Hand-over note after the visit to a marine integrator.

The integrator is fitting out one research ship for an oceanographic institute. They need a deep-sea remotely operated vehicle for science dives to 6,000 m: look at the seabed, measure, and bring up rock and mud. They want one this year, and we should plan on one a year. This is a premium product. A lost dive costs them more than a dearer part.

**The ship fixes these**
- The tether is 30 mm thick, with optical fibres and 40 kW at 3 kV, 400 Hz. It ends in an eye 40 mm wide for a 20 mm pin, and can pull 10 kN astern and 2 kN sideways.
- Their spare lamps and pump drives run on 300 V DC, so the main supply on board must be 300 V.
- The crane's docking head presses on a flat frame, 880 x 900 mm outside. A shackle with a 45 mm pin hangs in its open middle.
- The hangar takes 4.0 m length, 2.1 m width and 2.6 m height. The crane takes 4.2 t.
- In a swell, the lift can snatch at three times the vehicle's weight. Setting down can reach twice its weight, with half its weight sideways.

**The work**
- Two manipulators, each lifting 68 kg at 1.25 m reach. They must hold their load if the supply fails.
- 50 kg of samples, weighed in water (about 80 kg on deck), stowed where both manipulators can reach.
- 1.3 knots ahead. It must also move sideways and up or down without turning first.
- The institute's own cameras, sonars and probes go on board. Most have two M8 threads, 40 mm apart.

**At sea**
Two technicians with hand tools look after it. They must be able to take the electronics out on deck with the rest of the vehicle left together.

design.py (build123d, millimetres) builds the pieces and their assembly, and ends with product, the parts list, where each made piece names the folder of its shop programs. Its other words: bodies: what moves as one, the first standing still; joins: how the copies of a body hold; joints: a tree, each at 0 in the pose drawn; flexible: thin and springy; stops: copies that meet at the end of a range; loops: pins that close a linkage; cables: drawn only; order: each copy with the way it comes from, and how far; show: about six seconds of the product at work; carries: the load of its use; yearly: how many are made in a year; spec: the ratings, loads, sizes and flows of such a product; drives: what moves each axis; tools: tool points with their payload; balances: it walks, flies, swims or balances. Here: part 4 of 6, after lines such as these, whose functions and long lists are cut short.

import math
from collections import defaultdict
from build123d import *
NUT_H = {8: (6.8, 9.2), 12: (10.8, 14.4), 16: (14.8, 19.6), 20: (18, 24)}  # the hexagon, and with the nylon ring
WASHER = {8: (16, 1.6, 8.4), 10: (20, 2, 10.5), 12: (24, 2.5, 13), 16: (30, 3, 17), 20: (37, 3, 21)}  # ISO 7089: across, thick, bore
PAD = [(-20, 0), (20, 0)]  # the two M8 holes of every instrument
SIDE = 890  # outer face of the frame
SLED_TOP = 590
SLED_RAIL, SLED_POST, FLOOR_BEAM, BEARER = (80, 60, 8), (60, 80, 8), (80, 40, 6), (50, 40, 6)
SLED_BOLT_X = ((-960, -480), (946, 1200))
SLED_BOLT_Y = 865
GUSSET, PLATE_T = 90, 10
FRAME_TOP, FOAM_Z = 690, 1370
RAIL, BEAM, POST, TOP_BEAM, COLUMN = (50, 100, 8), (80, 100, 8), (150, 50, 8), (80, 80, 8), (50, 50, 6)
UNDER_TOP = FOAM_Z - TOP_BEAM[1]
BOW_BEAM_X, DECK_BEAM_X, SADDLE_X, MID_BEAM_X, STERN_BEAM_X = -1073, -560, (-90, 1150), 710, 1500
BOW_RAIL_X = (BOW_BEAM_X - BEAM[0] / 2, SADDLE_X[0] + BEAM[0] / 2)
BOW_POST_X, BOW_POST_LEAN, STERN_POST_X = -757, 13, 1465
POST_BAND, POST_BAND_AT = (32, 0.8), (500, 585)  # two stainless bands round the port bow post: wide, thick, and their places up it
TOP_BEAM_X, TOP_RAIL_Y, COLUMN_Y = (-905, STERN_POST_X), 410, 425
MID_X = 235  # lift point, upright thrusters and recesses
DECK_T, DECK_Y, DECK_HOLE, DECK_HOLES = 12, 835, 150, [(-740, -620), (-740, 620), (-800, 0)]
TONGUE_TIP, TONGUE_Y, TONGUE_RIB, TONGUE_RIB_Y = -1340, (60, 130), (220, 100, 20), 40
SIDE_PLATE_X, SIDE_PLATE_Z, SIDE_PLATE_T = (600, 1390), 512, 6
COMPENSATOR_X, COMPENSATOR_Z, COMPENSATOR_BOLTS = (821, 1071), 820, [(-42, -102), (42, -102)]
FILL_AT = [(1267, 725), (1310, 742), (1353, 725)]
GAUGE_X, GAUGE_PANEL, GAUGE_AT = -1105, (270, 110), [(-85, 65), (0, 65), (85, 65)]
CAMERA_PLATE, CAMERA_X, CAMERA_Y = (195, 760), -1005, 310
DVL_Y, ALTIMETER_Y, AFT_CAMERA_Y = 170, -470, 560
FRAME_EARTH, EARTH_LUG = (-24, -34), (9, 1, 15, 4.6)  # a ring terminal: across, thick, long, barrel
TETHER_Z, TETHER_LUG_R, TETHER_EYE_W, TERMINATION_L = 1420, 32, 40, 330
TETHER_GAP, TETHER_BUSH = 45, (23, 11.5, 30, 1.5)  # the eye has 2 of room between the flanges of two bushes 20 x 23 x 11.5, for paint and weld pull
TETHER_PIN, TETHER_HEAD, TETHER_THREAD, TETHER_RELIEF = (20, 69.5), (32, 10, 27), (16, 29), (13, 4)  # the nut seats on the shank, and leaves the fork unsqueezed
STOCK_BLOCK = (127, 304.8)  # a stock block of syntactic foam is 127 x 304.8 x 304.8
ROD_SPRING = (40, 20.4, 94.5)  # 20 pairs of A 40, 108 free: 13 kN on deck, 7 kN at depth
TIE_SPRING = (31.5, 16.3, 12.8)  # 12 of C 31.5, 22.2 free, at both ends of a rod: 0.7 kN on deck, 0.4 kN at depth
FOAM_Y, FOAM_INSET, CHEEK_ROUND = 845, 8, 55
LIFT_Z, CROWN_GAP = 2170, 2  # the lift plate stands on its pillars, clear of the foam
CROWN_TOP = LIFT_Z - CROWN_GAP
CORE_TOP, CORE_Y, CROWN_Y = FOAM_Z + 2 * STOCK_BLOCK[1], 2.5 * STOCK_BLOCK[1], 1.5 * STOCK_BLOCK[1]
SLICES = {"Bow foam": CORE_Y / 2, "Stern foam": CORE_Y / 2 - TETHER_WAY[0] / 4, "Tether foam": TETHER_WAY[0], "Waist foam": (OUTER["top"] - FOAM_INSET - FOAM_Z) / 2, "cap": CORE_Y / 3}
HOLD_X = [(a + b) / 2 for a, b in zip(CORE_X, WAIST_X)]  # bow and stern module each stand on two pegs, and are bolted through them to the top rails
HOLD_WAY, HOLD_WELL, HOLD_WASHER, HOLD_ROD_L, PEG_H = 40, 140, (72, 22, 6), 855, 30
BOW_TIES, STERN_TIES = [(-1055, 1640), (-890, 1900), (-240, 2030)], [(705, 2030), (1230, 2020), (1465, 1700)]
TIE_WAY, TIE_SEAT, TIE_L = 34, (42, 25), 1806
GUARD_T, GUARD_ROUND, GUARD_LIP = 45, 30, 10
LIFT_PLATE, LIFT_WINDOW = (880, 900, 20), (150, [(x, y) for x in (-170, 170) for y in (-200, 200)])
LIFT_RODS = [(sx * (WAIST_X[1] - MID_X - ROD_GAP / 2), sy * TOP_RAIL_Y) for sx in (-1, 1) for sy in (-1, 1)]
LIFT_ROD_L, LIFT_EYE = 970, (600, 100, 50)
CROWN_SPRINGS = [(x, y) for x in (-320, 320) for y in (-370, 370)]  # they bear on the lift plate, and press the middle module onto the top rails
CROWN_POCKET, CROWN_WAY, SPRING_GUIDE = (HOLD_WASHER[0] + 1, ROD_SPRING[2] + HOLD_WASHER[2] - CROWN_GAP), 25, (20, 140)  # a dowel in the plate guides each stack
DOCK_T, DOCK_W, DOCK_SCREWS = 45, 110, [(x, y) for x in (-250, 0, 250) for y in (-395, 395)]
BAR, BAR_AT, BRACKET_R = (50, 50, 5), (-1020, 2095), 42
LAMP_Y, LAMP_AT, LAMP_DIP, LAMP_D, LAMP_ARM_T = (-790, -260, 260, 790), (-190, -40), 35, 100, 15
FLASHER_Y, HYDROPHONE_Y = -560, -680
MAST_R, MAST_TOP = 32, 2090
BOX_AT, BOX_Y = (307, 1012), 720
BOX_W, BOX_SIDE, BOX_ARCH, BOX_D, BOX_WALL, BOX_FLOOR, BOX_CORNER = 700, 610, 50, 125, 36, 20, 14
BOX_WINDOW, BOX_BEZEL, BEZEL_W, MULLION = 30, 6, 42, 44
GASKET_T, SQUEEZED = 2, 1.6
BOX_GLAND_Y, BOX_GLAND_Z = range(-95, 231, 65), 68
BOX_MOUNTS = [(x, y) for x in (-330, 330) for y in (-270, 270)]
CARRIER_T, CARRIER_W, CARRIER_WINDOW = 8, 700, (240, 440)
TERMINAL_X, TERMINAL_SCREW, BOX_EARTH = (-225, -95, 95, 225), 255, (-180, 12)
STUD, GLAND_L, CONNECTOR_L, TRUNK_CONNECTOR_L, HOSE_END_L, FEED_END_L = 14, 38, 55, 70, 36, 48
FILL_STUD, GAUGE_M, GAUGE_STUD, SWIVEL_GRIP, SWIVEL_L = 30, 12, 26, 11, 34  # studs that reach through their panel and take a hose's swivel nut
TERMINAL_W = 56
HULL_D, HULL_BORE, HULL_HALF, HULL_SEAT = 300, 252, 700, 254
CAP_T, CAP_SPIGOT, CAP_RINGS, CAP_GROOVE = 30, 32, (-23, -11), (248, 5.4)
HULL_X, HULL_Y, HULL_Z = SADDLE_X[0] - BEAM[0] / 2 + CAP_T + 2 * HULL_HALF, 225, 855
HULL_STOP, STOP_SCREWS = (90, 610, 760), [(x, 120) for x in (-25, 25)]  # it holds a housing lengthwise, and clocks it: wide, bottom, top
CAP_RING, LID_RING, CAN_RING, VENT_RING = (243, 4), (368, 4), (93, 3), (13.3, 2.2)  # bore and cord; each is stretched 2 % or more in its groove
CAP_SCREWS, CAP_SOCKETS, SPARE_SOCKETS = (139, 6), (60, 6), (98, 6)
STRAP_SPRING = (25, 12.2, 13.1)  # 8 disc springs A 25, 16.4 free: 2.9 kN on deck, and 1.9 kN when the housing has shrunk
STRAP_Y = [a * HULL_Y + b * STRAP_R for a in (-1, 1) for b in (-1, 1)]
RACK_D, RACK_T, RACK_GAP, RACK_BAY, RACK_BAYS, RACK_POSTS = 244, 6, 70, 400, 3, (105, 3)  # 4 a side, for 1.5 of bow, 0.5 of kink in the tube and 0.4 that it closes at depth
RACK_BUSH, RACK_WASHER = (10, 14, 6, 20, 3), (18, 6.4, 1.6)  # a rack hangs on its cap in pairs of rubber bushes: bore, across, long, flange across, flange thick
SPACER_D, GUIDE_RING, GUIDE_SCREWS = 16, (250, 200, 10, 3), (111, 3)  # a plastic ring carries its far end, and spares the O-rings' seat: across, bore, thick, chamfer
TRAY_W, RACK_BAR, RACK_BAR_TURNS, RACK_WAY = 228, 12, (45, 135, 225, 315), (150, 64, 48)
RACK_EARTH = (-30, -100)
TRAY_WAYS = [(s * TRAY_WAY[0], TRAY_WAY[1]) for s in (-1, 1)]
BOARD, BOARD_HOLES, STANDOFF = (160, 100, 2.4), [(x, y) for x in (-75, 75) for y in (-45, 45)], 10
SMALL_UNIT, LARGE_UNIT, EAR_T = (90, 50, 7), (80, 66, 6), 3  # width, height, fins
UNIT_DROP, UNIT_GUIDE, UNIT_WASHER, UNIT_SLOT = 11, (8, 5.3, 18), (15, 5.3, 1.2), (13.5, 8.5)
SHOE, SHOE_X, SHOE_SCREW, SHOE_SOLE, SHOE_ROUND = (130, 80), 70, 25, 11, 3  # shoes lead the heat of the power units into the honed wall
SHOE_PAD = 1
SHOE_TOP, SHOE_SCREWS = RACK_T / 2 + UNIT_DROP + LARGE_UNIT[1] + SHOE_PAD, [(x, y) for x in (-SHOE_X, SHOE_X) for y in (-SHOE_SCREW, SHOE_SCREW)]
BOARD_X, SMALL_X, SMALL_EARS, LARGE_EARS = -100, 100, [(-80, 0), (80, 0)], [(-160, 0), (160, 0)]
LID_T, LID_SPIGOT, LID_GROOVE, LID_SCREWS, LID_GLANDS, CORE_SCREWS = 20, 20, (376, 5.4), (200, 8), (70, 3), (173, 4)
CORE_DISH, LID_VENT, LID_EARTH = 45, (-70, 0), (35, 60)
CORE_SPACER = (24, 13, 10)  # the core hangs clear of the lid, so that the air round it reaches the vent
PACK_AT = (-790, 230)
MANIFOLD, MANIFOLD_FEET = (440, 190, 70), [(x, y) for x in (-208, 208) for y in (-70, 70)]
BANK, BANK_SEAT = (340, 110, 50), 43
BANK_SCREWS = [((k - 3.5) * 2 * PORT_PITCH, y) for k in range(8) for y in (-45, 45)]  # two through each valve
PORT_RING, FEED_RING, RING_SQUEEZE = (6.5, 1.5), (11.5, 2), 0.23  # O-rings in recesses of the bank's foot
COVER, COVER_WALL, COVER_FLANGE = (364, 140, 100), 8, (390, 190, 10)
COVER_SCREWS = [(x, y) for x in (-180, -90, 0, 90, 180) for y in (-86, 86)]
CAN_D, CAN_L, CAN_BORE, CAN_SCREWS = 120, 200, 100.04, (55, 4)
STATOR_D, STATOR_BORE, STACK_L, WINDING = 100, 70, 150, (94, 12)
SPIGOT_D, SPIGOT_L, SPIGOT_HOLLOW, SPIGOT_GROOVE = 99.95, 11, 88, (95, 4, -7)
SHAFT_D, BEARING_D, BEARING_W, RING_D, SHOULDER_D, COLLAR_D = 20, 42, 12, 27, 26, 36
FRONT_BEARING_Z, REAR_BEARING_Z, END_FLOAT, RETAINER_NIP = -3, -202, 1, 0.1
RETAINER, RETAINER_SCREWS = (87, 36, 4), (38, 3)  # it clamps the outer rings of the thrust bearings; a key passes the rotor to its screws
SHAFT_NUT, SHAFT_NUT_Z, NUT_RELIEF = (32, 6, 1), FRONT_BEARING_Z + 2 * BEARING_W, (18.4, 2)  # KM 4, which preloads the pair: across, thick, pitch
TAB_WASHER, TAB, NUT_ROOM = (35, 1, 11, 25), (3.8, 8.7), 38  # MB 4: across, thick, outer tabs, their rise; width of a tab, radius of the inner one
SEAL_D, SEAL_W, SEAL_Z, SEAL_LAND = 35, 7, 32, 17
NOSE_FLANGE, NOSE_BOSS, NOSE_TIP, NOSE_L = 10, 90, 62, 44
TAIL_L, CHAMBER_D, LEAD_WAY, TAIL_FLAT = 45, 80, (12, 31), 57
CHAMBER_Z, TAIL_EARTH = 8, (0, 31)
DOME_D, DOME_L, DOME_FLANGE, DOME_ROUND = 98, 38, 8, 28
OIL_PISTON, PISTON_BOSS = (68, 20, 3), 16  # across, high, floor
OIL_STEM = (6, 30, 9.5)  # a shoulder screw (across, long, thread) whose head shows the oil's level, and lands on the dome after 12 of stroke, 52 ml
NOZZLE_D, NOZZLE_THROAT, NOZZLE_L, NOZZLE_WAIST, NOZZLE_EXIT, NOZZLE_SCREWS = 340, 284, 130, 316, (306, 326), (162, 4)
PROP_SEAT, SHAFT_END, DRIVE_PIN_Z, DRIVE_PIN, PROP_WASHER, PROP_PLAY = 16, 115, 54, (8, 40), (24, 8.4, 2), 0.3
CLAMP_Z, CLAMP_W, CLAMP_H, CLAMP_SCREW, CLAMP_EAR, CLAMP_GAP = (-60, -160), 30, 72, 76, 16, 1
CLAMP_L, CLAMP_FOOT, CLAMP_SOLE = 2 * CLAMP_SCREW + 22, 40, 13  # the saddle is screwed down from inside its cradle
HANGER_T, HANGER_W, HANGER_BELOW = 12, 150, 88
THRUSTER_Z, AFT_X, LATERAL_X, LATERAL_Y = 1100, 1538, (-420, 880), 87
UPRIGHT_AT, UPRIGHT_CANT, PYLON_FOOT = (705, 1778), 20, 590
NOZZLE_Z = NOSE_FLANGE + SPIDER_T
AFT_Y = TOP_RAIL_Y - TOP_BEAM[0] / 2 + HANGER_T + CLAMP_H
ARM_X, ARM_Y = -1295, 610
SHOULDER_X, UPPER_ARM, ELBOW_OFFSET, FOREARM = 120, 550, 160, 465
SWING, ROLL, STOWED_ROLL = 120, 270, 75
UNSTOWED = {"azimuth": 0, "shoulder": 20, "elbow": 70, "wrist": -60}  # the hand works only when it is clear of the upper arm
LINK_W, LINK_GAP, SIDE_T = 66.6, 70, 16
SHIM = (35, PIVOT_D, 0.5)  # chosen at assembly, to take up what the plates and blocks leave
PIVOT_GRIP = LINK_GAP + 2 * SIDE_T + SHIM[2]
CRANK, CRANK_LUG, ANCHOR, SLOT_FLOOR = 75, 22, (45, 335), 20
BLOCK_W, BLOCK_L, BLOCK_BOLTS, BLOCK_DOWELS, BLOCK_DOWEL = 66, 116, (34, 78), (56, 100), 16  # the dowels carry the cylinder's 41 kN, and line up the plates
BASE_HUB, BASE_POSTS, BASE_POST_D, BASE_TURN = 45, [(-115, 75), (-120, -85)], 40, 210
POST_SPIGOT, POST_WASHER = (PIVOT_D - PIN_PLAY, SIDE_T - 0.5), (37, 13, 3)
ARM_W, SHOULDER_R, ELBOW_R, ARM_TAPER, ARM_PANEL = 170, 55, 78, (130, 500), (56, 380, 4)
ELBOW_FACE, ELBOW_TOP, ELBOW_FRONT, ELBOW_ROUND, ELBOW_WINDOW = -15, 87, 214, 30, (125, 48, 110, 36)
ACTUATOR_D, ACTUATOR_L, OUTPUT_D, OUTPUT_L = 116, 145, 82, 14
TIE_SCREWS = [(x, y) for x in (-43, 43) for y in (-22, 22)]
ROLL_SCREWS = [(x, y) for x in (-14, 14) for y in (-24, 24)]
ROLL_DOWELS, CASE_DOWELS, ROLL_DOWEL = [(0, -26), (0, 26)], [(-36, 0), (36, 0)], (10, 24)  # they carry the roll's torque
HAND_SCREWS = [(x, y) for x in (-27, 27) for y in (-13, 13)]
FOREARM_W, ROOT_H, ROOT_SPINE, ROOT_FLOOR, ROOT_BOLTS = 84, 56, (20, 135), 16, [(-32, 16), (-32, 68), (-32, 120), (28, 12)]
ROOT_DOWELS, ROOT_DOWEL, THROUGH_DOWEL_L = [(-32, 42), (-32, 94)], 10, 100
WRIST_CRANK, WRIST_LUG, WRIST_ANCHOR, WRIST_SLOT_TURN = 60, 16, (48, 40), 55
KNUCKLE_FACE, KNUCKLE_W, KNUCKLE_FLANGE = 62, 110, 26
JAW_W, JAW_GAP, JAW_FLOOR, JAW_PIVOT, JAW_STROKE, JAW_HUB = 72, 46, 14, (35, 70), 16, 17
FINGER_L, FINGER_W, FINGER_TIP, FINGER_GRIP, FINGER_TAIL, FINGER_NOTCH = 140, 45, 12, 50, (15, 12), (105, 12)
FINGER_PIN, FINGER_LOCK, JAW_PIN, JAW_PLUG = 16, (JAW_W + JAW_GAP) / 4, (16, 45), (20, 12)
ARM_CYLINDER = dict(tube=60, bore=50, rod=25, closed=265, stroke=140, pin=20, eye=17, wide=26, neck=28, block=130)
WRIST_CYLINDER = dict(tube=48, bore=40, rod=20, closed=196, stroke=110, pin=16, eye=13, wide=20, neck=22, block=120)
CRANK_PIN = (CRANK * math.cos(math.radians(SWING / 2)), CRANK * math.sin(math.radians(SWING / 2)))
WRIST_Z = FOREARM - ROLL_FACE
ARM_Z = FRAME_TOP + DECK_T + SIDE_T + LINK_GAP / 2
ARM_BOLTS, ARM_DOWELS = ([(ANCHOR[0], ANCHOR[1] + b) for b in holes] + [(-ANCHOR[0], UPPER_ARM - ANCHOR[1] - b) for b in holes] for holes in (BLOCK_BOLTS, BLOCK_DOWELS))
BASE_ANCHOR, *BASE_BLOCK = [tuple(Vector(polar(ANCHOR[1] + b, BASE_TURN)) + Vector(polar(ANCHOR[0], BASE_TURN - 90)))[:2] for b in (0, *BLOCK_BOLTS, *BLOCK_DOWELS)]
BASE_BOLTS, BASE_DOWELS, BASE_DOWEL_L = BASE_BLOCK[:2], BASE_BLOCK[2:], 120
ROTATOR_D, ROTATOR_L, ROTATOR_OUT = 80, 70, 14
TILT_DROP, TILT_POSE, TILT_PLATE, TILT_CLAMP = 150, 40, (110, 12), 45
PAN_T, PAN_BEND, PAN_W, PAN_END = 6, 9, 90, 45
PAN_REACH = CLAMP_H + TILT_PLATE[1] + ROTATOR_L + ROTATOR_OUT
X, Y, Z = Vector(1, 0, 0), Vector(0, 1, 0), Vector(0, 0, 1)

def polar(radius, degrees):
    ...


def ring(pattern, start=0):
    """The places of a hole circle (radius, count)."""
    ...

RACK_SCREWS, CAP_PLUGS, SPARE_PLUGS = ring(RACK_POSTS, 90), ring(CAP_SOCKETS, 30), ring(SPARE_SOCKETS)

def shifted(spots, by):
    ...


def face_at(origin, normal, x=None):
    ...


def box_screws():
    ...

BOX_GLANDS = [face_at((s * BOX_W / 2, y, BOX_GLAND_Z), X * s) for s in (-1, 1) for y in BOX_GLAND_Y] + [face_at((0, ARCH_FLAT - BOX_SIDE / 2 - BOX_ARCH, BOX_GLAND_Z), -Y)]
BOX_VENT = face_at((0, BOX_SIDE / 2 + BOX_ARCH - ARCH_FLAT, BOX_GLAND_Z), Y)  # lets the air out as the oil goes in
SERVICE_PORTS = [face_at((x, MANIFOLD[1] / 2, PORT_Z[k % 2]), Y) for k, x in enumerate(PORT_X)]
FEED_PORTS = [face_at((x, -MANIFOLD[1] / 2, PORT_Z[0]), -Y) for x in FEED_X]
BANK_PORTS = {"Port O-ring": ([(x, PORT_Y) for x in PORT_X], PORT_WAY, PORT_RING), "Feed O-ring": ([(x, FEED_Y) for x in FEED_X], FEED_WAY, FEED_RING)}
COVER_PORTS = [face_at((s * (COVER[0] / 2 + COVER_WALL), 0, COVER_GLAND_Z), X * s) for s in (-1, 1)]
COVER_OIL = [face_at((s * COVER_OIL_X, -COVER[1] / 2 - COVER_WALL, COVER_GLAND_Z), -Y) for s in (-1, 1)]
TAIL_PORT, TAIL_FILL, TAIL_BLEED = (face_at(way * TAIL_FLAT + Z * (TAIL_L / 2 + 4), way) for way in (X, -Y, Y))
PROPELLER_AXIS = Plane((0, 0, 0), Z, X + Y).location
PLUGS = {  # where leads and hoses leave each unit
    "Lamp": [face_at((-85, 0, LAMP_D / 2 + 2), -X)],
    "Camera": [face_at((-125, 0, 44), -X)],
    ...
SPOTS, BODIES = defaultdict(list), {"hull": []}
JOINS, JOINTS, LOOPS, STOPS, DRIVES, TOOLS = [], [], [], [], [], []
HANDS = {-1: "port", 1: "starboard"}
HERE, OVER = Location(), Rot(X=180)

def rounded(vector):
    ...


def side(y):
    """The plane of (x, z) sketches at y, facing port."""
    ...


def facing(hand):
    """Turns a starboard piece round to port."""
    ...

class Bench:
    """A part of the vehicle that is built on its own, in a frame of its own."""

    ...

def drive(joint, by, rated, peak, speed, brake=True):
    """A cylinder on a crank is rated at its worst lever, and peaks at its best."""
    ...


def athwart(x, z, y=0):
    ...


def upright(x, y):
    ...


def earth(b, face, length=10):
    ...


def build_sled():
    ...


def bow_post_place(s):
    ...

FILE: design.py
def weld_frame(b):
    low, high = FRAME_TOP - RAIL[1] / 2, FOAM_Z - TOP_BEAM[1] / 2
    bow = {-1: b.sleeved("Bow rail", Pos(0, -SLED_BOLT_Y, low))}
    fore = [b.put("Cross beam", athwart(x, low), Y, weld=bow[-1]) for x in (BOW_BEAM_X, DECK_BEAM_X)] + [b.sleeved("Saddle beam", athwart(SADDLE_X[0], low), Y, weld=bow[-1])]
    bow[1] = b.sleeved("Bow rail", Pos(0, SLED_BOLT_Y, low), Y, weld=fore)
    inner = {s: b.put("Inner rail", Pos(0, s * (BOX_Y - CARRIER_T - RAIL[0] / 2), low), X, weld=fore[2]) for s in HANDS}
    aft = [b.put("Cross beam", athwart(MID_BEAM_X, low), X, weld=inner.values())]
    stern = {s: b.sleeved("Stern rail", Pos(0, s * SLED_BOLT_Y, low), Y * s, weld=aft) for s in HANDS}
    aft += [b.sleeved(name, athwart(x, low), weld=stern.values()) for name, x in (("Saddle beam", SADDLE_X[1]), ("Stern beam", STERN_BEAM_X))]
    deck = b.put("Bow deck", Pos(Z=FRAME_TOP), weld=fore[:2])
    b.put_all("Tongue rib", [side(s * ARM_Y + t * TONGUE_RIB_Y + PLATE_T / 2).location * Pos(BOW_RAIL_X[0], FRAME_TOP) for s in HANDS for t in HANDS], -X, weld=[deck, fore[0]])
    b.put("Gauge panel", face_at((GAUGE_X + PLATE_T, 0, FRAME_TOP + DECK_T), -X, -Y), weld=deck)
    b.put_all("Housing stop", [face_at((SADDLE_X[0] - BEAM[0] / 2, s * HULL_Y, 0), -X, -Y) for s in HANDS], -X, weld=fore[2])
    leaning = [b.put("Bow post", bow_post_place(s), weld=bow[s]) for s in HANDS]
    plumb = [b.put("Stern post", upright(STERN_POST_X, s * SLED_BOLT_Y), weld=stern[s]) for s in HANDS]
    columns = {s: [b.put("Column", upright(x, s * COLUMN_Y), weld=beam) for x, beam in ((SADDLE_X[0], fore[2]), (MID_BEAM_X, aft[0]))] for s in HANDS}
    tops = [b.put("Top beam", athwart(x, high), weld=posts) for x, posts in zip(TOP_BEAM_X, (leaning, plumb))]
    rails = {s: b.sleeved("Top rail", Pos(0, s * TOP_RAIL_Y, high), weld=tops + columns[s]) for s in HANDS}
    b.put("Camera plate", Pos(Z=UNDER_TOP - PLATE_T), -X, CAMERA_PLATE[0], weld=tops[0])
    b.put_all("Tether lug", [side(y).location * Pos(STERN_POST_X, TETHER_Z) for y in (-TETHER_GAP / 2, TETHER_GAP / 2 + HANGER_T)], weld=tops[1])
    for s, x in zip((1, -1), LATERAL_X):
        tie = b.put("Top tie", athwart(x + CLAMP_H + HANGER_T / 2, high), weld=rails.values())
        b.put("Thruster hanger", face_at((x + CLAMP_H, s * (LATERAL_Y - sum(CLAMP_Z) / 2), THRUSTER_Z), X), -Z, FOAM_Z - FRAME_TOP + 100, weld=tie)
    for s in HANDS:
        b.put_all("Foam peg", [Pos(x, s * TOP_RAIL_Y, high + PEG_H / 2) for x in HOLD_X], Z, 110, weld=rails[s])
        outrigger = b.put("Outrigger", Pos(MID_X + CLAMP_H + HANGER_T / 2, 0, high) * Rot(Z=90 * s), weld=rails[s])
        b.put("Box carrier", box_place(s) * Pos(Z=-CARRIER_T), Y * s, 2 * BOX_D, weld=[outrigger, inner[s]])
        b.put("Thruster pylon", face_at((MID_X + CLAMP_H + HANGER_T * (1 - s) / 2, 0, 0), X * s, Y * s), weld=outrigger)
        b.put("Thruster hanger", side(s * (AFT_Y - CLAMP_H - HANGER_T / 2) + HANGER_T / 2).location * Pos(AFT_X + sum(CLAMP_Z) / 2, THRUSTER_Z), X, 2 * HANGER_W, weld=[rails[s], tops[1]])
        b.put("Side plate", side(s * (SIDE + SIDE_PLATE_T / 2) + SIDE_PLATE_T / 2), Y * s, weld=stern[s])


def box_place(s):
    return Plane((BOX_AT[0], s * BOX_Y, BOX_AT[1]), -X * s, Y * s).location


def build_junction_box(s):
    b = Bench(f"{HANDS[s]} junction box", box_place(s))
    b.put("Junction box")
    b.fit("Terminal rail", Pos(Z=BOX_FLOOR), [(x, 0) for x in TERMINAL_X], BOX_D)
    b.screw(6, 12, Pos(Z=BOX_FLOOR + 4), [(x, t * TERMINAL_SCREW) for x in TERMINAL_X for t in (-1, 1)])
    earth(b, Pos(*BOX_EARTH, BOX_FLOOR))
    for gland in BOX_GLANDS:
        b.fit("Gland", gland)
    b.fit("Vent plug", BOX_VENT)
    z = BOX_D
    for name, thick in (("Box gasket", SQUEEZED), ("Box window", BOX_WINDOW), ("Box bezel", BOX_BEZEL)):
        b.fit(name, Pos(Z=z))
        z += thick
    b.screw(6, 50, Pos(Z=z), box_screws())
    return b


def mount_board(b, name, face):
    b.fit("Standoff", face, BOARD_HOLES)
    b.fit(name, face * Pos(Z=STANDOFF), travel=RACK_D / 2)
    b.screw(3, 6, face * Pos(Z=STANDOFF + BOARD[2]), BOARD_HOLES)


RACK_LOAD = {  # for each bay: board, unit on the tray, unit under it
    -1: [("Control board", "24 V converter", "Rectifier"), ("Control board", "24 V converter", "Thruster driver"), ("Stabiliser board", "Insulation monitor", "Thruster driver")],
    1: [("Relay board", "Fibre multiplexer", "Computer"), ("Relay board", "Ethernet switch", "Video multiplexer"), ("Stabiliser board", "Serial server", "Inertial unit")],
}
CIRCUITS = {  # what passes each of a cap's large sockets: three above the trays, three below
    -1: {"24 V": "Signal connector", "bus": "Signal connector", "pump and lamps": "Trunk connector", "drives 2": "Trunk connector", "230 V": "Trunk connector", "drives 1": "Trunk connector"},
    1: {"24 V": "Signal connector", "fibres": "Fibre penetrator", "switched": "Signal connector", "bus": "Signal connector", "data": "Signal connector", "video": "Signal connector"},
}


def float_unit(b, name, tray):
    """A power unit on its guides and springs, and the two shoes on its cold plate."""
    under, reach = tray * OVER, RACK_D / 2
    cold_plate = under * Pos(Z=UNIT_DROP + LARGE_UNIT[1])
    for piece in ("Unit guide", "Unit spring"):
        b.fit(piece, under, LARGE_EARS, reach)
    b.fit(name, under * Pos(Z=UNIT_DROP), travel=reach)
    b.fit("Unit washer", under * Pos(Z=UNIT_GUIDE[2]), LARGE_EARS, reach)
    b.screw(5, 25, under * Pos(Z=UNIT_GUIDE[2] + UNIT_WASHER[2]), LARGE_EARS)
    b.fit("Shoe pad", cold_plate, [(-SHOE_X, 0), (SHOE_X, 0)], reach)
    b.put_all("Heat shoe", [Pos(Z=tray.position.Z + x) for x in (-SHOE_X, SHOE_X)], -Y)
    b.screw(5, 20, cold_plate * Pos(Z=SHOE_PAD + SHOE_SOLE), SHOE_SCREWS)


def build_rack(hull, s):
    """z runs aft, from the rack's first disc."""
    b = hull.inside("rack", Pos(Z=-CAP_SPIGOT - RACK_GAP))
    discs, trays, sheets = [b.put("Rack disc", Pos(Z=-RACK_T))], [], []
    for bay in range(RACK_BAYS):
        start = -RACK_T - bay * (RACK_BAY + RACK_T)
        trays.append(Plane((0, -RACK_T / 2, start - RACK_BAY / 2), Z, Y).location)
        tray = b.put("Rack tray", trays[-1], -Z, weld=discs[-1])
        sheets.append(tray)
        discs.append(b.put("Rack disc", Pos(Z=start - RACK_BAY - RACK_T), -Z, weld=tray))
    for turn in RACK_BAR_TURNS:
        b.put("Rack bar", Rot(Z=turn) * Plane((RACK_D / 2 - RACK_BAR / 2 - 4, 0, 0), -Z, X).location, Vector(polar(1, turn)), weld=discs)
    for tray, sheet, (board, small, large) in zip(trays, sheets, RACK_LOAD[s]):
        b.fit("Cable bush", tray * Pos(Z=RACK_T), TRAY_WAYS, press=sheet)
        mount_board(b, board, tray * Pos(BOARD_X, 0, RACK_T))
        for name, face, ears in [(small, tray * Pos(SMALL_X, 0, RACK_T), SMALL_EARS)] + [(large, tray * OVER, LARGE_EARS)] * (s > 0):
            b.fit(name, face, travel=RACK_D / 2)
            b.screw(5, 8, face * Pos(Z=EAR_T), ears)
        if s < 0:
            float_unit(b, large, tray)
    far = Pos(Z=-RACK_T - RACK_BAYS * (RACK_BAY + RACK_T)) * OVER
    b.fit("Guide ring", far)
    b.screw(5, 16, far * Pos(Z=GUIDE_RING[2]), ring(GUIDE_SCREWS))
    for face in (HERE, Pos(Z=-RACK_T) * Rot(Y=180)):
        b.fit("Rack bush", face, RACK_SCREWS, 10, press=discs[0])
    earth(b, Pos(*RACK_EARTH), 6)
    return b


def build_housing(s):
    b = Bench(f"{HANDS[s]} housing", face_at((HULL_X, s * HULL_Y, HULL_Z), X))
    far = Pos(Z=-2 * HULL_HALF) * OVER
    b.put("Housing half", far, -Z, weld=b.put("Housing half"))
    for name, place, way, travel in (("Blank cap", far, -Z, 2 * CAP_SPIGOT), ("Connector cap", HERE, Z, 2 * HULL_HALF)):
        cap = b.inside(name.lower(), place)
        cap.put(name)
        for z in CAP_RINGS[::-1]:
            cap.put("Cap O-ring", Pos(Z=z), -Z, CAP_SPIGOT)
        if name == "Blank cap":
            cap.fit("Vent O-ring", Pos(Z=CAP_T - VENT_RING[1] / 2))
            cap.fit("Hull plug", Pos(Z=CAP_T))
        else:
            for connector, spot in zip(CIRCUITS[s].values(), CAP_PLUGS):
                cap.fit(connector, Pos(Z=CAP_T), [spot])
            cap.fit("Spare connector", Pos(Z=CAP_T), SPARE_PLUGS)
            cap.put_all("Rack spacer", [Pos(*spot, -CAP_SPIGOT - RACK_GAP) for spot in RACK_SCREWS], -Z)
            cap.take(build_rack(b, s), -Z)
            for spot in RACK_SCREWS:
                tip = Pos(*spot, -CAP_SPIGOT - RACK_GAP - RACK_T - RACK_BUSH[4]) * OVER
                cap.fit("Rack washer", tip, travel=5, then=[Vector(spot)])
                cap.screw(6, 90, tip * Pos(Z=RACK_WASHER[2]), [(0, 0)], then=[Vector(spot)])
        b.take(cap, way, travel)
        b.screw(8, 45, place * Pos(Z=CAP_T), ring(CAP_SCREWS))
    return b


def pack_place(s):
    return Pos(PACK_AT[0], s * PACK_AT[1], FRAME_TOP + DECK_T) * facing(s)


def build_valve_pack(s):
    b, top = Bench(f"{HANDS[s]} valve pack", pack_place(s)), Pos(Z=MANIFOLD[2])
    b.put("Valve manifold")
    b.put_all("Hose end", SERVICE_PORTS, Y, 30)
    b.put_all("Feed end", FEED_PORTS, -Y, 30)
    for name, (spots, _, (_, cord)) in BANK_PORTS.items():
        b.fit(name, top * Pos(Z=cord * (1 - RING_SQUEEZE) / 2), spots)
    b.put("Valve bank", top)
    b.screw(6, 55, top * Pos(Z=BANK_SEAT), BANK_SCREWS)
    mount_board(b, "Control board", top * Pos(Z=BANK[2]) * facing(s))
    b.put("Valve gasket", top)
    b.put("Valve cover", top * Pos(Z=SQUEEZED), Z, COVER[2])
    b.screw(6, 25, top * Pos(Z=SQUEEZED + COVER_FLANGE[2]), COVER_SCREWS)
    for port in COVER_PORTS:
        b.fit("Gland", top * Pos(Z=SQUEEZED) * port.location)
    b.put_all("Hose end", [top * Pos(Z=SQUEEZED) * port.location for port in COVER_OIL], -Y, 30)
    b.fit("Vent plug", top * Pos(Z=SQUEEZED + COVER[2]))
    return b


def bearing(b, kind, z, shaft, way):
    """Both rings; the inner one is pressed on, and the outer one slides into its seat."""
    b.step([b.copy(f"{kind} inner ring", Pos(Z=z), press=shaft), b.copy(f"{kind} outer ring", Pos(Z=z), "hull")], way, SHAFT_END + 2 * BEARING_W)


def build_thruster(name, place):
    b = Bench(f"{name} thruster", place)
    stack, rear, spinning = Pos(Z=-(CAN_L + STACK_L) / 2), Pos(Z=-CAN_L) * OVER, f"{name} propeller"
    can = b.put("Thruster can")
    stator = b.put("Stator", stack, Z, CAN_L, glue=can)
    tail = b.inside("tail", rear)
    tail.put("Thruster tail")
    tail.put("Can O-ring", Pos(Z=SPIGOT_GROOVE[2]), -Z, SPIGOT_L)
    tail.fit("Connector", TAIL_PORT)
    tail.fit("Fill coupling", TAIL_FILL)
    tail.fit("Vent plug", TAIL_BLEED)
    earth(tail, Pos(*TAIL_EARTH, CHAMBER_Z))
    b.take(tail, -Z, 2 * SPIGOT_L)
    b.fit("Diaphragm", rear * Pos(Z=TAIL_L))
    b.fit("Oil piston", rear * Pos(Z=TAIL_L))
    b.fit("Oil spring", rear * Pos(Z=TAIL_L + OIL_PISTON[2]))
    b.fit("Thruster dome", rear * Pos(Z=TAIL_L), travel=DOME_L)
    b.screw(5, 65, rear * Pos(Z=TAIL_L + DOME_FLANGE), ring(CAN_SCREWS, 45))
    b.fit("Shoulder screw", rear * Pos(Z=TAIL_L + OIL_PISTON[1] + OIL_STEM[1]), travel=DOME_L)
    spindle = b.inside("spindle", body=spinning)
    shaft = spindle.put("Thruster shaft")
    rotor = spindle.put("Rotor", stack, -Z, CAN_L, glue=shaft)
    bearing(spindle, "Rear bearing", REAR_BEARING_Z, shaft, -Z)
    inside = Pos(Z=FRONT_BEARING_Z) * OVER
    spindle.put("Bearing retainer", inside, Z, SHAFT_END + 10, "hull")
    for k in (0, 1):
        bearing(spindle, "Thrust bearing", FRONT_BEARING_Z + k * BEARING_W, shaft, Z)
    spindle.put("Tab washer", Pos(Z=SHAFT_NUT_Z), Z, SHAFT_END)
    spindle.put("Shaft nut", Pos(Z=SHAFT_NUT_Z + TAB_WASHER[1]), Z, SHAFT_END)
    nose = b.inside("nose")
    housing = nose.put("Thruster nose")
    nose.put("Can O-ring", Pos(Z=SPIGOT_GROOVE[2]), -Z, SPIGOT_L)
    spindle.take(nose, Z, SHAFT_END + 2 * SPIGOT_L)
    spindle.screw(4, 10, inside * Pos(Z=RETAINER[2]), ring(RETAINER_SCREWS), "hull")
    b.take(spindle, Z, CAN_L + 2 * BEARING_W)
    b.put("Shaft seal", Pos(Z=SEAL_Z), Z, SHAFT_END, press=housing)
    b.put("Wet bearing", Pos(Z=SEAL_Z + SEAL_W), Z, SHAFT_END, press=housing)
    b.put("Nozzle spider", Pos(Z=NOSE_FLANGE), Z, SHAFT_END)
    b.screw(5, 35, Pos(Z=NOZZLE_Z), ring(CAN_SCREWS, 45))
    b.dowel(*DRIVE_PIN, Pos(Z=DRIVE_PIN_Z), spinning)
    b.put("Propeller", PROPELLER_AXIS.inverse(), body=spinning)
    b.fit("Propeller washer", Pos(Z=SHAFT_END), body=spinning)
    b.screw(8, 16, Pos(Z=SHAFT_END + PROP_WASHER[2]), [(0, 0)], body=spinning)
    b.put("Nozzle", Pos(Z=NOZZLE_Z), Z, NOZZLE_L)
    b.screw(6, 25, Pos(Z=NOSE_FLANGE) * OVER, ring(NOZZLE_SCREWS, 45))
    b.joint(spinning, "hinge", "hull", spinning, HERE, Z)
    drive(spinning, [stator, rotor], 23, 40, 9000, brake=False)
    return b


def clamp_on(b, place, zs, unit, barrel, way=None, body=None, then=()):
    """Screws saddles to their plate, lays a unit in them, and draws the caps down."""
    out, spots = Plane(place).x_dir, [place * Pos(Z=z) for z in zs]
    b.put_all("Clamp saddle", spots, out, CLAMP_H, body)
    b.screw(8, 25, place * Plane.YZ.offset(CLAMP_SOLE - CLAMP_H).location, [(t * CLAMP_FOOT, z) for z in zs for t in (-1, 1)], body=body, then=then and [out * CAN_D / 2, *then])
    b.take(unit, way or out, CAN_D)
    b.put_all("Clamp cap", spots, out, CAN_D, body, clamp=f"{barrel}-{len(SPOTS[barrel])}")
    b.screw(8, 35, place * Plane.YZ.offset(CLAMP_EAR).location, [(t * CLAMP_SCREW, z) for z in zs for t in (-1, 1)], body=body)


THRUSTERS = {
    "bow lateral": Plane((LATERAL_X[0], LATERAL_Y, THRUSTER_Z), -X, -Y).location,
    "stern lateral": Plane((LATERAL_X[1], -LATERAL_Y, THRUSTER_Z), -X, Y).location,
    **{f"{hand} aft": Plane((AFT_X, s * AFT_Y, THRUSTER_Z), Y * s, X).location for s, hand in HANDS.items()},
    **{f"{hand} upright": Pos(MID_X, s * UPRIGHT_AT[0], UPRIGHT_AT[1]) * Rot(X=s * UPRIGHT_CANT) * Rot(Z=180) for s, hand in HANDS.items()},
}
PAN = Pos(CAMERA_X, 0, UNDER_TOP - PLATE_T - ROTATOR_L - ROTATOR_OUT)
TILT = PAN * side(PAN_REACH).location * Pos(0, -TILT_DROP)
TILTED = TILT * Rot(Z=180 + TILT_POSE)
ZOOM = TILTED * Plane((0, 0, PAN_REACH), Z, X).location


def fit_camera_head(b):
    under, reach = Pos(Z=UNDER_TOP - PLATE_T), Pos(Z=ROTATOR_L + ROTATOR_OUT)
    for y in (-CAMERA_Y, CAMERA_Y):
        b.put("Camera", under * Pos(CAMERA_X, y) * Rot(Y=180), -X, 300)
    pan = b.step([b.copy("Rotator case", PAN * reach * OVER), b.copy("Rotator output", PAN * reach * OVER, "pan")], -X, 300)
    b.screw(8, 20, Pos(Z=UNDER_TOP), [s for y in (-CAMERA_Y, 0, CAMERA_Y) for s in shifted(PAD, (CAMERA_X, y))])
    b.put("Pan bracket", PAN, -X, 300, "pan")
    b.screw(8, 16, PAN * Pos(Z=-PAN_T) * OVER, PAD, body="pan")
    tilt = b.step([b.copy("Rotator case", TILT, "pan"), b.copy("Rotator output", TILTED, "tilt")], -X, 300)
    b.screw(8, 16, TILT * Pos(Z=-PAN_T) * OVER, PAD, body="pan")
    b.put("Tilt plate", TILTED * reach, -X, 300, "tilt")
    b.screw(8, 20, TILTED * reach * Pos(Z=TILT_PLATE[1]), PAD, body="tilt")
    camera = b.inside("zoom camera", ZOOM, "tilt")
    camera.put("Zoom camera")
    clamp_on(b, ZOOM, [TILT_CLAMP], camera, "Zoom camera", body="tilt")
    b.joint("pan", "hinge", "hull", "pan", PAN, Z, [-90, 90])
    b.joint("tilt", "hinge", "pan", "tilt", TILT, -Z, [TILT_POSE - 90, TILT_POSE + 20])
    drive("pan", pan, 30, 45, 20)
    drive("tilt", tilt, 30, 45, 20)


def bushes(b, place, link, body):
    for turn in (-90, 90):
        b.fit("Pivot bush", place * Rot(X=turn) * Pos(Z=LINK_W / 2), body=body, press=link)


def pivot(b, place, body):
    """A pin along y through both side plates, with a shim under its head and a circlip at its end."""
    head = place * Rot(X=-90) * Pos(Z=LINK_GAP / 2 + SIDE_T + SHIM[2])
    b.fit("Shim", head * Pos(Z=-SHIM[2]), travel=10, body=body)
    b.fit("Pivot pin", head, travel=LINK_GAP + 3 * SIDE_T, body=body)
    b.fit("Pivot circlip", head * Pos(Z=-PIVOT_GRIP) * OVER, travel=10, body=body)


RAMS = {}


def fit_cylinder(b, joint, kind, size, anchor, crank, way, pins=slice(2), outward=1):
    """anchor and crank are (place of a pin along y, the turn of its set screw, its body); the cylinder comes from way, and its valve block faces out or in."""
    start, end = anchor[0].position, crank[0].position
    along, pin = (end - start).normalized(), Plane(anchor[0]).y_dir
    ports = along.cross(pin)
    lay = Plane(start, along, ports * outward * math.copysign(1, ports.dot(way[0] if isinstance(way, list) else way))).location
    out, barrel, rod = (end - start).length - size["closed"], f"{joint} barrel", f"{joint} rod"
    ram = b.step([b.copy(f"{kind} cylinder", lay, barrel), b.copy(f"{kind} piston rod", lay * Pos(X=out), rod)], way, 2 * BLOCK_W)
    for place, turn, body in (anchor, crank)[pins]:
        b.pin("Wrist pin" if kind == "Wrist" else "Cylinder pin", size["pin"], place, turn, body)
    b.joint(barrel, "hinge", anchor[2], barrel, anchor[0], Y, [-20, 20])
    b.joint(rod, "slide", barrel, rod, lay, X, [round(-out, 2), round(size["stroke"] - out, 2)])
    LOOPS.append({"between": [rod, crank[2]], "at": b.point(end), "axis": b.way(pin)})
    RAMS[joint] = b.at(lay)
    return ram


def actuator(b, kind, place, turn, fixed, moving, jaw=None):
    parts = [b.copy(f"{kind} case", place, fixed), b.copy(f"{kind} output", place * Rot(Z=turn), moving)]
    parts += [b.copy("Jaw rod", place * Pos(Z=ACTUATOR_L + OUTPUT_L), jaw)] if jaw else []
    b.step(parts, Plane(place).z_dir, 100)
    b.screw(8, 160, place * Pos(Z=ACTUATOR_L), TIE_SCREWS, body=fixed)
    return parts, place * Rot(Z=turn) * Pos(Z=ACTUATOR_L + OUTPUT_L)


def link_side(hand):
    return side(hand * LINK_GAP / 2).location


def build_hand(b, n, motor_place):
    motor, palm = actuator(b, "Wrist motor", motor_place, 0, f"{n} knuckle", f"{n} hand", f"{n} jaw")
    out, pin = Plane(palm).z_dir, Vector(0, 0, JAW_PIVOT[1] - JAW_STROKE / 2)
    frame = b.put("Jaw frame", palm, out, body=f"{n} hand")
    b.screw(8, 30, palm * Pos(Z=JAW_FLOOR), HAND_SCREWS, body=f"{n} hand")
    for k in (1, 2):
        half, finger = palm * Rot(Z=180 * k), f"{n} finger {k}"
        knuckle = half * Pos(JAW_PIVOT[0], 0, JAW_PIVOT[1])
        b.put("Finger", knuckle, Plane(half).x_dir, body=finger)
        b.pin("Finger pin", FINGER_PIN, knuckle, 90, f"{n} hand", FINGER_LOCK)
        b.joint(finger, "hinge", f"{n} hand", finger, knuckle, Y, [0, 26])
        there = b.inside(finger, half)
        LOOPS.append({"type": "slot", "between": [finger, f"{n} jaw"], "at": there.point(pin), "axis": there.way(Y), "along": there.way((pin - Vector(JAW_PIVOT[0], 0, JAW_PIVOT[1])).normalized())})
    b.dowel(*JAW_PIN, palm * Pos(pin), f"{n} jaw", press=motor[2])
    for turn in (-90, 90):
        b.fit("Jaw plug", palm * Pos(pin) * Rot(X=turn) * Pos(Z=JAW_W / 2), body=f"{n} hand", glue=frame)  # set flush with anaerobic thread lock
    b.joint(f"{n} wrist roll", "hinge", f"{n} knuckle", f"{n} hand", palm, Z)
    b.joint(f"{n} jaw", "slide", f"{n} hand", f"{n} jaw", palm, Z, [0, JAW_STROKE])
    STOPS.extend({"joint": f"{n} jaw", "at": end, "between": motor[1:]} for end in (0, JAW_STROKE))
    drive(f"{n} wrist roll", motor[:2], 200, 205, 180)
    drive(f"{n} jaw", motor[1:], 27000, 34000, 15)
    TOOLS.append({"on": frame, "at": b.inside("grip", palm).point(0, 0, JAW_PIVOT[1] + FINGER_NOTCH[0]), "payload_kg": 68})


def build_forearm(arm, s, place):
    n, inboard = HANDS[s], 90 + 90 * s
    b = arm.inside("forearm", place, f"{n} elbow")
    elbow = b.put("Elbow")
    bushes(b, HERE, elbow, None)
    roll = Pos(ELBOW_OFFSET, 0, ELBOW_FACE) * OVER * Rot(Z=inboard)
    b.dowels(*ROLL_DOWEL, roll * Pos(Z=-ROLL_DOWEL[1] / 2), CASE_DOWELS, press=elbow)
    unit, root_place = actuator(b, "Roll actuator", roll, 180 + s * STOWED_ROLL - inboard, f"{n} elbow", f"{n} forearm")
    b.body, to_left = f"{n} forearm", Plane(root_place).y_dir
    b.dowels(*ROLL_DOWEL, root_place * Pos(Z=-ROLL_DOWEL[1] / 2), ROLL_DOWELS, press=unit[1])
    root = b.put("Forearm root", root_place, -Z)
    b.screw(8, 30, root_place * Pos(Z=ROOT_FLOOR), ROLL_SCREWS)
    b.put("Right forearm", root_place * link_side(-1), -to_left)
    wrist = root_place * Pos(Z=WRIST_Z) * Rot(Y=SWING / 2)
    group, anchor = b.inside("knuckle", body=f"{n} knuckle"), root_place * Pos(WRIST_ANCHOR[0], 0, WRIST_ANCHOR[1])
    knuckle = group.put("Knuckle", wrist)
    bushes(group, wrist, knuckle, None)
    ram = fit_cylinder(group, f"{n} wrist", "Wrist", WRIST_CYLINDER, (anchor, 90, b.body), (wrist * Pos(X=WRIST_CRANK), 90, group.body), Plane(wrist).x_dir, slice(1, 2), -1)
    b.take(group, Plane(root_place).x_dir)
    b.pin("Wrist pin", WRIST_CYLINDER["pin"], anchor, 90)
    b.put("Left forearm", root_place * link_side(1), to_left)
    b.dowel(ROOT_DOWEL, THROUGH_DOWEL_L, root_place, spots=ROOT_DOWELS, press=root)
    b.screw(8, 100, root_place * face_at((0, LINK_GAP / 2 + SIDE_T, 0), Y).location, [(x, -z) for x, z in ROOT_BOLTS])
    pivot(b, wrist, None)
    build_hand(b, n, wrist * Pos(Z=KNUCKLE_FACE))
    b.joint(f"{n} roll", "hinge", f"{n} elbow", f"{n} forearm", roll, Z, [-ROLL / 2 - s * STOWED_ROLL, ROLL / 2 - s * STOWED_ROLL])
    b.joint(f"{n} wrist", "hinge", f"{n} forearm", f"{n} knuckle", wrist, Y, [-SWING, 0])
    drive(f"{n} roll", unit, 400, 450, 45)
    drive(f"{n} wrist", ram, 490, 1150, 45)
    return b


def arm_place(s):
    return Pos(ARM_X, s * ARM_Y, ARM_Z) * Rot(Z=180)


def build_arm(s):
    n = HANDS[s]
    b, plumb = Bench(f"{n} arm", arm_place(s)), Rot(X=90)
    b.put("Base plate", Pos(Z=-LINK_GAP / 2 - SIDE_T) * Rot(Z=BASE_TURN))
    anchor = Plane(BASE_ANCHOR, polar(1, BASE_TURN + 90), polar(1, BASE_TURN)).location
    block = b.put("Anchor block", anchor)
    yoke_group = b.inside("yoke", body=f"{n} yoke")
    yoke, shoulder = yoke_group.put("Yoke"), Pos(X=SHOULDER_X)
    for place in (plumb, shoulder):
        bushes(yoke_group, place, yoke, None)
    b.take(yoke_group)
    ram = fit_cylinder(b, f"{n} azimuth", "Arm", ARM_CYLINDER, (anchor, 90, "hull"), (Pos(-CRANK_PIN[0], CRANK_PIN[1]) * plumb, 180, f"{n} yoke"), -Plane(anchor).x_dir)
    b.fit("Base post", HERE, BASE_POSTS)
    b.put("Base plate", Pos(Z=LINK_GAP / 2) * Rot(Z=BASE_TURN))
    b.dowels(BLOCK_DOWEL, BASE_DOWEL_L, Pos(Z=LINK_GAP / 2 + SIDE_T - BASE_DOWEL_L), BASE_DOWELS, press=block)  # they go on into the deck
    pivot(b, plumb, None)
    b.joint(f"{n} azimuth", "hinge", "hull", f"{n} yoke", HERE, Z, [-SWING / 2, SWING / 2])
    drive(f"{n} azimuth", ram, 1080, 2250, 30)
    b.body, elbow_place = f"{n} upper arm", shoulder * Pos(Z=UPPER_ARM)
    b.put("Right upper arm", shoulder * link_side(-1), -Y)
    anchors = [shoulder * Pos(ANCHOR[0], 0, ANCHOR[1]), elbow_place * Rot(Y=180) * Pos(ANCHOR[0], 0, ANCHOR[1])]
    blocks = b.put_all("Anchor block", anchors, Y)
    ram = fit_cylinder(b, f"{n} shoulder", "Arm", ARM_CYLINDER, (anchors[0], 90, b.body), (shoulder * Pos(CRANK_PIN[0], 0, -CRANK_PIN[1]), 90, f"{n} yoke"), X)
    b.joint(f"{n} shoulder", "hinge", f"{n} yoke", b.body, shoulder, Y, [0, SWING])
    drive(f"{n} shoulder", ram, 1450, 3000, 30)
    b.joint(f"{n} elbow", "hinge", b.body, f"{n} elbow", elbow_place, -Y, [0, SWING])
    b.take(build_forearm(b, s, elbow_place), X, 2 * ARM_W)
    ram = fit_cylinder(b, f"{n} elbow", "Arm", ARM_CYLINDER, (anchors[1], 90, b.body), (elbow_place * Pos(-CRANK_PIN[0], 0, CRANK_PIN[1]), -90, f"{n} elbow"), -X)
    drive(f"{n} elbow", ram, 1080, 2250, 30)
    b.put("Left upper arm", shoulder * link_side(1), [Y * 2, Z * (UPPER_ARM + ARM_W)])
    for anchor, block in zip(anchors, blocks):
        b.dowel(BLOCK_DOWEL, THROUGH_DOWEL_L, anchor, spots=[(0, z) for z in BLOCK_DOWELS], press=block)
    b.screw(12, 100, shoulder * face_at((0, LINK_GAP / 2 + SIDE_T, 0), Y).location, [(x, -z) for x, z in ARM_BOLTS])
    for place in (shoulder, elbow_place):
        pivot(b, place, None)
    for joint in JOINTS:
        if joint["name"] in [f"{n} {axis}" for axis in ("roll", "wrist", "wrist roll", "jaw")]:
            joint["after"] = {f"{n} {axis}": angle for axis, angle in UNSTOWED.items() if f"{n} {axis}" != joint["name"]}
    return b


STACK_ROWS = (0, -1, 1, -2, 2)


def bond_stacks(b, x, names):
    """Stacks side by side, from the middle outward."""
    laid = []
    for k, (name, row) in enumerate(zip(names, STACK_ROWS)):
        laid.append(b.put(name, Pos(x, row * STOCK_BLOCK[1], FOAM_Z) * facing(-1 if row < 0 else 1), Y * (-1) ** k, glue=laid[max(k - 2, 0) :][:1]))
    return laid


def bond_slices(b, slices, core, way):
    """Slices (name, width) side by side on the core, from port to starboard."""
    y, laid = -CORE_Y, []
    for name, width in slices:
        under = [stack for stack, row in zip(core, STACK_ROWS) if abs(row * STOCK_BLOCK[1] - y - width / 2) < (STOCK_BLOCK[1] + width - STOCK_BLOCK[0]) / 2]
        y += width
        laid.append(b.put(name, side(y), way, STOCK_BLOCK[1], glue=under + laid[-1:]))
    return laid


def build_middle_foam():
    b = Bench("middle foam")
    middle = bond_stacks(b, MID_X, ["Middle stack"] * 3)
    crown = b.put("Crown foam", Pos(MID_X, 0, CORE_TOP), glue=middle)
    waists = [b.put("Waist foam", Pos(MID_X, 0, FOAM_Z) * facing(s), Y * s, glue=stack) for s, stack in zip(HANDS, middle[1:])]
    for s, lower in zip(HANDS, waists):
        b.put("Waist foam", Pos(MID_X, 0, FOAM_Z + SLICES["Waist foam"]) * facing(s), Y * s, glue=[crown, lower])
    return b


def build_end_foam(end):
    name, way = (("Bow", -X), ("Stern", X))[end]
    b = Bench(f"{name.lower()} foam")
    core = bond_stacks(b, HOLD_X[end], ["End stack", "Bolted stack", "Bolted stack", "End stack", "End stack"])
    noses = bond_slices(b, [(piece, SLICES[piece]) for piece in (["Stern foam"] * 2 + ["Tether foam"] + ["Stern foam"] * 2 if end else ["Bow foam"] * 4)], core, way)
    caps = bond_slices(b, [(f"{name} {kind}", SLICES["cap"]) for kind in ("cap", "well cap", "cap") * 2], core, Z)
    for s, piece, stack, k in zip(HANDS, (f"{name} cheek", f"Starboard {name.lower()} cheek"), core[3:], (0, -1)):
        b.put(piece, side(s * CORE_Y), Y * s, glue=[noses[k], caps[k], stack])
    return b


LAMPS = [Plane((BAR_AT[0] + LAMP_AT[0], y - math.copysign(LAMP_ARM_T / 2, y), BAR_AT[1] + LAMP_AT[1]), (-X).rotate(Axis.Y, -LAMP_DIP), Y * math.copysign(1, -y)).location for y in LAMP_Y]
ON_BAR = {name: athwart(BAR_AT[0], BAR_AT[1] + BAR[1] / 2, y) for name, y in (("Flasher", FLASHER_Y), ("Hydrophone", HYDROPHONE_Y), ("Forward sonar", 0))}
BEACONS = {s: Plane((STERN_TIES[1][0], s * FOAM_Y, MAST_TOP), X * s, -Y * s).location for s in HANDS}


def guard_plate(s):
    return side(s * (FOAM_Y + PLATE_T / 2) + PLATE_T / 2)

def build_lamp_bar():
    b = Bench("lamp bar")
    bar = b.sleeved("Lamp bar", athwart(*BAR_AT))
    for s in HANDS:
        b.put("Bar bracket", guard_plate(s), Y * s, weld=bar)
    b.put_all("Lamp arm", [side(y + LAMP_ARM_T / 2).location * Pos(*BAR_AT) for y in LAMP_Y], -X, weld=bar)
    for lamp in LAMPS:
        b.fit("Lamp", lamp)
        b.screw(8, 25, lamp * Pos(Z=-LAMP_ARM_T) * OVER, PAD)
    for name, place in ON_BAR.items():
        b.fit(name, place)
        b.screw(8, 60, place * Pos(Z=-BAR[1]) * OVER, PAD)
    return b


UNDER_STERN = {name: Plane((STERN_BEAM_X, y, SLED_TOP), Y, -Z).location for name, y in (("Doppler log", DVL_Y), ("Altimeter", ALTIMETER_Y))}
COMPENSATORS = {s: [Plane((x, s * SIDE, COMPENSATOR_Z), X * s, -Y * s).location for x in COMPENSATOR_X] for s in HANDS}


def build_frame():
    b = Bench("frame")
    weld_frame(b)
    for name, place in UNDER_STERN.items():
        b.fit(name, place)
        b.screw(8, 110, place * Pos(Z=-BEAM[1]) * OVER, PAD)
    b.put("Camera", Pos(STERN_BEAM_X, AFT_CAMERA_Y, FRAME_TOP), X, 200)
    b.screw(8, 110, Pos(STERN_BEAM_X, AFT_CAMERA_Y, SLED_TOP) * OVER, PAD)
    dials = face_at((GAUGE_X, 0, FRAME_TOP + DECK_T), -X, -Y).location
    b.fit("Gauge", dials, GAUGE_AT)
    b.fit("Gauge end", dials * Pos(Z=SWIVEL_GRIP - GAUGE_STUD) * OVER, [(x, -y) for x, y in GAUGE_AT])
    for along in POST_BAND_AT:
        b.steps.append({"put": [b.copy("Post band", bow_post_place(-1) * Pos(X=along), clamp="Bow post-1")], "in_place": "wound"})
    for x, way in zip(SADDLE_X, (-X, X)):
        b.put("Housing saddle", face_at((x, 0, FRAME_TOP), X), [Z * 180, way * 1400])
    for s in HANDS:
        b.take(build_junction_box(s), Y * s, 2 * BOX_D)
        b.screw(10, 25, box_place(s) * Pos(Z=-CARRIER_T) * OVER, BOX_MOUNTS)
        for place in COMPENSATORS[s]:
            b.put("Compensator", place, [Z * 220, Y * s * 400])
            b.screw(10, 25, place * Pos(Z=-SIDE_PLATE_T) * OVER, [(x, -y) for x, y in COMPENSATOR_BOLTS])
        b.fit("Fill valve", face_at((0, s * (SIDE + SIDE_PLATE_T), 0), Y * s), [(x, -s * z) for x, z in FILL_AT])
        for name, y, travel in (("Thin nut", SIDE, FILL_STUD), ("Fill end", SIDE + SIDE_PLATE_T - FILL_STUD + SWIVEL_GRIP, STUD)):
            b.fit(name, face_at((0, s * y, 0), -Y * s), [(x, s * z) for x, z in FILL_AT], travel)
        b.take(build_valve_pack(s), [Z * 150, -X * 600])
        b.screw(8, 80, pack_place(s) * Pos(Z=MANIFOLD[2]), MANIFOLD_FEET, then=[Z * 120, Y * s * SIDE])
    for s in HANDS:
        b.take(build_housing(s), X, 2 * HULL_HALF + 400)
        b.screw(10, 25, face_at((SADDLE_X[0] - BEAM[0] / 2 - PLATE_T, s * HULL_Y, HULL_Z), -X), STOP_SCREWS)
        b.put_all("Housing strap", [face_at((x, s * HULL_Y, HULL_Z), X) for x in SADDLE_X], [Z * 360, Z * 16 - Y * s * 18.5, Z * 600])
    b.sprung(12, "Strap spring", STRAP_SPRING[2], Pos(Z=SLED_TOP) * OVER, [(x, y) for x in SADDLE_X for y in STRAP_Y])
    for name, place in THRUSTERS.items():
        clamp_on(b, place, CLAMP_Z, build_thruster(name, place), "Thruster can", [-X * 140, Y * 30, Z * 600] if "stern" in name else None, then=[X * 400] if "aft" in name else ())
    fit_camera_head(b)
    for k, s in enumerate(HANDS, 1):
        b.fit("Tether bush", face_at((STERN_POST_X, s * TETHER_GAP / 2, TETHER_Z), -Y * s), travel=HANGER_T + 2, then=[X * 100], press=f"Tether lug-{k}")
    b.put("Tether termination", Pos(STERN_POST_X, 0, TETHER_Z), X)
    b.put_all("Tether shim", [face_at((STERN_POST_X, s * (TETHER_GAP / 2 - TETHER_BUSH[3]), TETHER_Z), -Y * s) for s in HANDS])
    earth(b, Plane((STERN_POST_X + FRAME_EARTH[0], TETHER_GAP / 2 + HANGER_T, TETHER_Z + FRAME_EARTH[1]), Z, Y).location)
    lug = side(-TETHER_GAP / 2 - HANGER_T).location * Pos(STERN_POST_X, TETHER_Z)
    b.fit("Tether bolt", lug, travel=TETHER_PIN[1] + TETHER_THREAD[1] + 10)
    b.nut(TETHER_THREAD[0], lug * Pos(Z=-TETHER_PIN[1]) * OVER, [(0, 0)])
    return b


def build_vehicle():
    b = Bench("vehicle")
    b.take(build_sled())
    b.take(build_frame(), Z, SLED_TOP)
    for s in HANDS:
        b.bolt(12, 180, Pos(Z=FRAME_TOP), [(x, s * SLED_BOLT_Y) for xs in SLED_BOLT_X for x in xs], RAIL[1] + SLED_RAIL[1], then=[Y * s * 200], nuts_then=[Y * s * 200])
        b.take(build_arm(s), [Z * 20, -X * 600])
        base, grip, out = arm_place(s) * Pos(Z=LINK_GAP / 2 + SIDE_T), LINK_GAP + 2 * SIDE_T + DECK_T, [-Z * 120, -X * 800]
        b.bolt(12, 130, base, BASE_BOLTS, grip, nuts_then=out, washers=(False, False))
        b.fit("Post washer", base, BASE_POSTS)
        b.bolt(12, 140, base * Pos(Z=POST_WASHER[2]), BASE_POSTS, grip + POST_WASHER[2], nuts_then=out, washers=(False, False))
    for module in (build_middle_foam(), build_end_foam(0), build_end_foam(1)):
        b.take(module, Z, CROWN_TOP - FOAM_Z)
    wells, holds = Pos(MID_X, 0, CORE_TOP + HOLD_WASHER[2]), [(x - MID_X, s * TOP_RAIL_Y) for x in HOLD_X for s in HANDS]
    b.fit("Foam washer", wells * Pos(Z=-HOLD_WASHER[2]), holds, STOCK_BLOCK[0])
    b.fit("Foam rod", wells * Pos(Z=NUT_H[20][1] + 3), holds, HOLD_ROD_L + STOCK_BLOCK[0])
    b.fit("Lock nut M20", wells, holds, STOCK_BLOCK[0])
    b.fit("Lift pillar", Pos(MID_X, 0, FOAM_Z), LIFT_RODS, LIFT_Z - FOAM_Z)
    for name, z in (("Foam washer", 0), ("Rod spring", HOLD_WASHER[2])):
        b.fit(name, Pos(MID_X, 0, CROWN_TOP - CROWN_POCKET[1] + z), CROWN_SPRINGS, STOCK_BLOCK[0])
    lift, top = Bench("lift point", Pos(MID_X, 0, LIFT_Z)), Pos(Z=LIFT_PLATE[2])
    plate = lift.put("Lift plate")
    lift.put("Lift eye", top * side(LIFT_PLATE[2] / 2).location, weld=plate)
    lift.dowels(*SPRING_GUIDE, top * Pos(Z=-SPRING_GUIDE[1]), CROWN_SPRINGS, press=plate)
    lift.put("Docking pad", top, Z, LIFT_EYE[1])
    lift.screw(10, 40, top * Pos(Z=DOCK_T / 2), DOCK_SCREWS, washers=True)
    b.take(lift, Z, SPRING_GUIDE[1])
    top = lift.at(top)
    b.fit("Lift rod", top * Pos(Z=WASHER[20][1] + NUT_H[20][1] + 3), LIFT_RODS, LIFT_ROD_L)
    b.nut(20, top, LIFT_RODS)
    for x, y in LIFT_RODS + holds:
        under, out = Pos(MID_X + x, y, UNDER_TOP) * OVER, [Y * math.copysign(150, y), X * math.copysign(200, x), Y * math.copysign(600, y)]
        if (x, y) in holds:
            b.sprung(20, "Rod spring", ROD_SPRING[2], under, [(0, 0)], out)
        else:
            b.nut(20, under, [(0, 0)], out, travel=50)
    b.take(build_lamp_bar(), Z, 400)
    b.fit("Tie rod", side(-TIE_L / 2), BOW_TIES + STERN_TIES, TIE_L)
    for s, hand in HANDS.items():
        mast = Bench(f"{hand} mast")
        mast.put("Mast", guard_plate(s))
        mast.fit("Responder" if s < 0 else "Radio beacon", BEACONS[s])
        mast.screw(8, 20, BEACONS[s] * Pos(Z=-PLATE_T) * OVER, PAD)
        b.take(mast, Y * s)
        for piece in ("bridge", "bow guard", "stern guard"):
            b.put(f"{hand.title()} {piece}", side(s * FOAM_Y), Y * s)
        b.sprung(16, "Tie spring", TIE_SPRING[2], face_at((0, s * (FOAM_Y + GUARD_T - TIE_SEAT[1]), 0), Y * s).location, [(x, -s * z) for x, z in BOW_TIES + STERN_TIES])
    return b


VEHICLE = build_vehicle()


# Cables and hoses: (diameter, finish). A point is (body, place); a bare (x, y, z) lies on the hull.

CABLES = []
WIRE, CORE, EARTH = (5, "red plastic"), (3, "blue plastic"), (3, "green and yellow plastic")
SENSOR, LEAD, VIDEO, POWER = [(d, "black rubber") for d in (6, 8, 10, 12)]
TRUNK, MAINS, FEED = [(d, "#6a7388 plastic") for d in (16, 18, 20)]
HOSE, OIL, MAIN_OIL = (8, "#20242c plastic"), (8, "#9aa2b4 plastic"), (10, "#9aa2b4 plastic")
TETHER, ROPE = (30, "#4c5466 plastic"), (24, "white plastic")
STRAIGHT, WIDEST_BEND, HOSE_PITCH = 5, 400, 9  # a cable leaves its plug straight for five diameters
TIGHT = 4  # or for this many, where room is short
FORE, AFT, LUG_EYE = -1, 1, (EARTH_LUG[1] + EARTH_LUG[3]) / 2


def on(body, place, *spots):
    return [(body, (place * Pos(Vector(*spot))).position) for spot in spots]


def outlet(place, *inside, body="hull", straight=STRAIGHT):
    """A cable's end, which leaves along the z of a place; inside is its way there from the terminal."""
    return body, place, inside, straight


def string(kind, points):
    """A cable through corners, each rounded as widely as its two legs allow."""
    legs = [b - a for (_, a), (_, b) in zip(points, points[1:])]
    ways = [leg.normalized() for leg in legs]
    turns = [0, *((b - a).length / (b + a).length for a, b in zip(ways, ways[1:])), 0]  # the tangent of half of each bend
    room = [leg.length / max(a + b, 1e-6) for leg, a, b in zip(legs, turns, turns[1:])]
    through = [(*points[0], ways[0])]
    for k, (body, corner) in enumerate(points[1:-1]):
        before, after, turn, radius = ways[k], ways[k + 1], turns[k + 1], min(WIDEST_BEND, room[k], room[k + 1])
        if turn > 0.01:
            crown = corner + (after - before).normalized() * radius * (math.hypot(1, turn) - 1)
            through += [(body, corner - before * radius * turn, before), (body, crown, (before + after).normalized()), (body, corner + after * radius * turn, after)]
    through.append((*points[-1], ways[-1]))
    kept = through[:1] + [b for a, b in zip(through, through[1:-1]) if min((b[1] - a[1]).length, (b[1] - through[-1][1]).length) > 2] + through[-1:]
    CABLES.append({"d": kind[0], "finish": kind[1], "through": [[body, rounded(spot), rounded(way)] for body, spot, way in kept]})


def lay(kind, start, end, *corners):
    first, last = ([*inside, *on(body, place, (0, 0, 0), (0, 0, straight * kind[0]))] for body, place, inside, straight in (start, end))
    string(kind, first + [c if len(c) == 2 else ("hull", Vector(c)) for c in corners] + last[::-1])


def plug(name, copy=0, port=0, body="hull"):
    return outlet(SPOTS[name][copy] * PLUGS[name][port].location, body=body)


def gland(place, depth, lead=0, leads=1, inside=()):
    """One of the leads that share a gland, and run straight on to that depth."""
    seat = place * Pos(*polar(4.8 * (leads > 1), 360 * lead / leads))
    return outlet(seat * Pos(Z=GLAND_L), *inside, *on("hull", seat, (0, 0, -depth), (0, 0, 0)))


def at_box(s, end, row, *share):
    return gland(box_place(s) * BOX_GLANDS[len(BOX_GLAND_Y) * (s != end) + row].location, (BOX_W - TERMINAL_W) / 2 - TERMINAL_X[-1], *share)


def under_box(s):
    place = box_place(s) * BOX_GLANDS[-1].location
    return gland(place, 150, inside=on("hull", place, (TERMINAL_X[2] - TERMINAL_W / 2, 0, -150)))


def socket_spot(s, circuit):
    return Vector(CAP_PLUGS[list(CIRCUITS[s]).index(circuit)])


def at_housing(s, circuit):
    return outlet(SPOTS["Connector cap"][s > 0] * Pos(socket_spot(s, circuit) + Z * (CAP_T + TRUNK_CONNECTOR_L)))


def at_transformer(k):
    return gland(SPOTS["Transformer lid"][0] * Pos(*ring(LID_GLANDS)[k], LID_T), LID_T + LID_SPIGOT + CORE_SPACER[2] + CORE_DISH)


def at_thruster(name):
    return outlet(SPOTS["Connector"][list(THRUSTERS).index(name)] * Pos(Z=CONNECTOR_L))
